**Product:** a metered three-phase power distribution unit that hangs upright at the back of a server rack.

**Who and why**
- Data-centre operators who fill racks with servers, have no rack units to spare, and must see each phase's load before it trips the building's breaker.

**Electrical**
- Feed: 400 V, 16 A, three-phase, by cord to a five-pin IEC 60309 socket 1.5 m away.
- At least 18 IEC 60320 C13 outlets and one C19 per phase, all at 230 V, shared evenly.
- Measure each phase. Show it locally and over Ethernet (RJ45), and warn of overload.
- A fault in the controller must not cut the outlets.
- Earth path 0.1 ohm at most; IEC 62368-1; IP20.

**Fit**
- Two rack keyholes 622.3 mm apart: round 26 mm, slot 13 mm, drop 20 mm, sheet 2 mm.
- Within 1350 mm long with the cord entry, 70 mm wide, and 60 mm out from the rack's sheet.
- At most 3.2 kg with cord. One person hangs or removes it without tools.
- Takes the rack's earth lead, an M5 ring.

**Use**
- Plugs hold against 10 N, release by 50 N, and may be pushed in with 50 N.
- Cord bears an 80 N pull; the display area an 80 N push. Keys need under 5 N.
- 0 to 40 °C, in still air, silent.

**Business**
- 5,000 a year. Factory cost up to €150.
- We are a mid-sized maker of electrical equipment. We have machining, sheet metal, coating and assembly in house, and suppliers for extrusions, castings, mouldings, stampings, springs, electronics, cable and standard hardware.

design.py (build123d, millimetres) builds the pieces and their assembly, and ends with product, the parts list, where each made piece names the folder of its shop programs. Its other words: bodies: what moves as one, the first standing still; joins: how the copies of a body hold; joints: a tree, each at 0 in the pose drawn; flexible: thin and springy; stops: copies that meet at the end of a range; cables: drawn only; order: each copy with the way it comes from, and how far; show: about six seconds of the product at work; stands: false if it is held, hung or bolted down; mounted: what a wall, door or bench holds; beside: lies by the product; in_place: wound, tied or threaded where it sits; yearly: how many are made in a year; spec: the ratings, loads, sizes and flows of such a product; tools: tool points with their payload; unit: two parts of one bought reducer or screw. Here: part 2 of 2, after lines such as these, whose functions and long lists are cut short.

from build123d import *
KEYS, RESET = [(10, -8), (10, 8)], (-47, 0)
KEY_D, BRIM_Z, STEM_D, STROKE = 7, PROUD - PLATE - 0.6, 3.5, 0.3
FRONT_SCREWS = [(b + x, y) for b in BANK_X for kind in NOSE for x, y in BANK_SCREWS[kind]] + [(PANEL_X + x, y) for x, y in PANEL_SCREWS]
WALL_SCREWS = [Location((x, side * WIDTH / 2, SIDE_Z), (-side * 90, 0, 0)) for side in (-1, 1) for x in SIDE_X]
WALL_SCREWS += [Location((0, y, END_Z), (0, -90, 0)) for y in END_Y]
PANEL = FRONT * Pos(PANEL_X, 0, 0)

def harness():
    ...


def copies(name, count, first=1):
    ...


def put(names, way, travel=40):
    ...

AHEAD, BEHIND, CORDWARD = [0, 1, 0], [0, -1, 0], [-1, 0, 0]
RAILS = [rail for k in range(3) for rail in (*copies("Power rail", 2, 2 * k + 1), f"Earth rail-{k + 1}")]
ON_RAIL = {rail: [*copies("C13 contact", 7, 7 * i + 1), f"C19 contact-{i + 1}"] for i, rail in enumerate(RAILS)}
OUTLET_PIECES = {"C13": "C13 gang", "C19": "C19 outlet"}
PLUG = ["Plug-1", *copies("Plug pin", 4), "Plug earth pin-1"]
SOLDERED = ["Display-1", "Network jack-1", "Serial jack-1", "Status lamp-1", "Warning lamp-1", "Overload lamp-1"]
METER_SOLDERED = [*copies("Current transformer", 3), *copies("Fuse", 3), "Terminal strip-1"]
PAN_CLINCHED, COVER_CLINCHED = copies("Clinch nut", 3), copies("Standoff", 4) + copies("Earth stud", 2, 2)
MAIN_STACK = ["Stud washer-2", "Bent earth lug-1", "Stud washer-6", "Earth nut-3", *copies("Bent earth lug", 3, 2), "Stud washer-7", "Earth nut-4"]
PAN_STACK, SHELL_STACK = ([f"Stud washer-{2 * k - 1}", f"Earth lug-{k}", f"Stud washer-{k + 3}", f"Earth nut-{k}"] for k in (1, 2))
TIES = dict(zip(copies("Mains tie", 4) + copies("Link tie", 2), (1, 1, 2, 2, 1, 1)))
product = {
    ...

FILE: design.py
    "joints": [{"name": name, "type": "slide", "on": "unit", "moves": f"{name} key", "at": list((PANEL * Pos(*p)).position), "axis": BEHIND, "range": [0, STROKE]}
               for name, p in zip(("scroll", "select", "reset"), KEYS + [RESET])],
    "stops": [{"joint": name, "at": STROKE, "between": [f"Switch stem-{k + 1}", f"Switch-{k + 1}"]} for k, name in enumerate(("scroll", "select", "reset"))],
    "cables": harness(),  # ends are clamped in the strip, and crimped in lugs, receptacles and link plugs

    "order": [
        *[{"group": rail.lower(), "steps": [{"put": [rail]}, put(ON_RAIL[rail], AHEAD)]} for rail in RAILS],
        *[{"group": f"bank {k + 1}", "steps": [
            {"put": [f"Outlet back-{k + 1}"]}, *[put([f"@{rail.lower()}"], AHEAD) for rail in RAILS[3 * k:3 * k + 3]],
            *[put([f"{name}-{k + 1}"], AHEAD) for name in OUTLET_PIECES.values()], put(copies("Post screw", 6, 6 * k + 1), BEHIND),
            put(copies("Insert", 6, 6 * k + 1), AHEAD)]} for k in range(3)],
        {"group": "controller", "steps": [
            {"put": ["Control board-1"]}, put(SOLDERED, AHEAD), *[put([f"Switch-{k}", f"Switch stem-{k}"], AHEAD) for k in (1, 2, 3)], put(copies("Button", 2), AHEAD)]},
        {"group": "module", "steps": [
            {"put": ["Bezel-1"]}, put(copies("Insert", 4, 19) + ["Window-1"], AHEAD), put(["@controller"], BEHIND),
            put(["Control guard-1"], BEHIND), put(copies("Post screw", 6, 19), BEHIND)]},
        {"group": "meter", "steps": [{"put": ["Meter board-1"]}, put(METER_SOLDERED, BEHIND)]},
        {"group": "front", "steps": [  # all is wired and inspected on the cover, with the cord clamped
            {"put": ["Cover-1"]}, put(COVER_CLINCHED, AHEAD), put(["Liner-1"], BEHIND),
            *[put([c], BEHIND) for c in ("@meter", "Meter guard-1", "@bank 1", "@bank 2", "@bank 3", "@module")],
            put(copies("Case screw", len(FRONT_SCREWS), len(WALL_SCREWS) + 1), AHEAD), put(copies("Meter screw", 2) + copies("Strip screw", 2), BEHIND),
            put(["Gland-1"], CORDWARD), put(["Gland locknut-1"], [1, 0, 0], 12), put(["Gland seal-1"], CORDWARD), put(["Gland nut-1"], CORDWARD),
            *[put([c], BEHIND) for c in MAIN_STACK + SHELL_STACK], put(copies("Receptacle", 9), CORDWARD, 12), {"put": list(TIES), "in_place": "tied"}]},
        {"put": ["Pan-1"]}, put(PAN_CLINCHED, AHEAD, 50), put(["Earth stud-1"], BEHIND), put(["Rack earth stud-1"], CORDWARD), *[put([c], AHEAD, 50) for c in PAN_STACK],
        put(["@front"], AHEAD, 50), put(copies("Case screw", 5), [0, 0, 1]), put(copies("Case screw", 5, 6), [0, 0, -1]), put(copies("Case screw", 2, 11), CORDWARD),
        put([*copies("Peg", 2), "Rating label-1", "Warning label-1"], BEHIND), put(copies("Peg screw", 2), BEHIND),
        put(["Earth washer-1"], [1, 0, 0]), put(["Thumb nut-1"], [1, 0, 0]),
        put(["Front label-1"], AHEAD), put(["Serial label-1"], [0, 0, 1]), put(PLUG, CORDWARD),
    ],
    "show": [{"light": True, "seconds": 1.5}, *[{"move": {key: to}, "seconds": 0.6} for key in ("scroll", "scroll", "select") for to in (STROKE, 0)]],
    "stands": False,
    "mounted": ["Peg-1", "Peg-2"],
    "beside": PLUG,
    "spec": {
        "volts": 400, "watts": 11000, "ip": 20, "celsius": [-5, 45], "ambient": 45, "grams": 2760,  # watts that it passes on; grams with about 600 of cord and wiring
        "mates": [["C13 gang-1", "C13"], ["C19 outlet-1", "C19"], ["Plug-1", "IEC 60309 16"], ["Network jack-1", "RJ45 jack"]],
        "swap": {"pull": AHEAD, "grip": "Pan-1", "tools": False},  # it is first lifted 20 along its length, out of the keyholes
        "amps": {"C13 contact-1": 10, "C19 contact-1": 16, **{rail: 16 for rail in copies("Power rail", 6)}},
        "live": {"Meter board-1": 400, **{c: 230 for rail in copies("Power rail", 6) for c in (rail, *ON_RAIL[rail])}},  # neutral counts as live
        "loads": [{"on": "C19 outlet-2", "newtons": 60, "way": BEHIND}, {"on": "Gland-1", "newtons": 100, "way": CORDWARD},
                  {"on": "Bezel-1", "newtons": 100, "way": BEHIND}],
    },
}
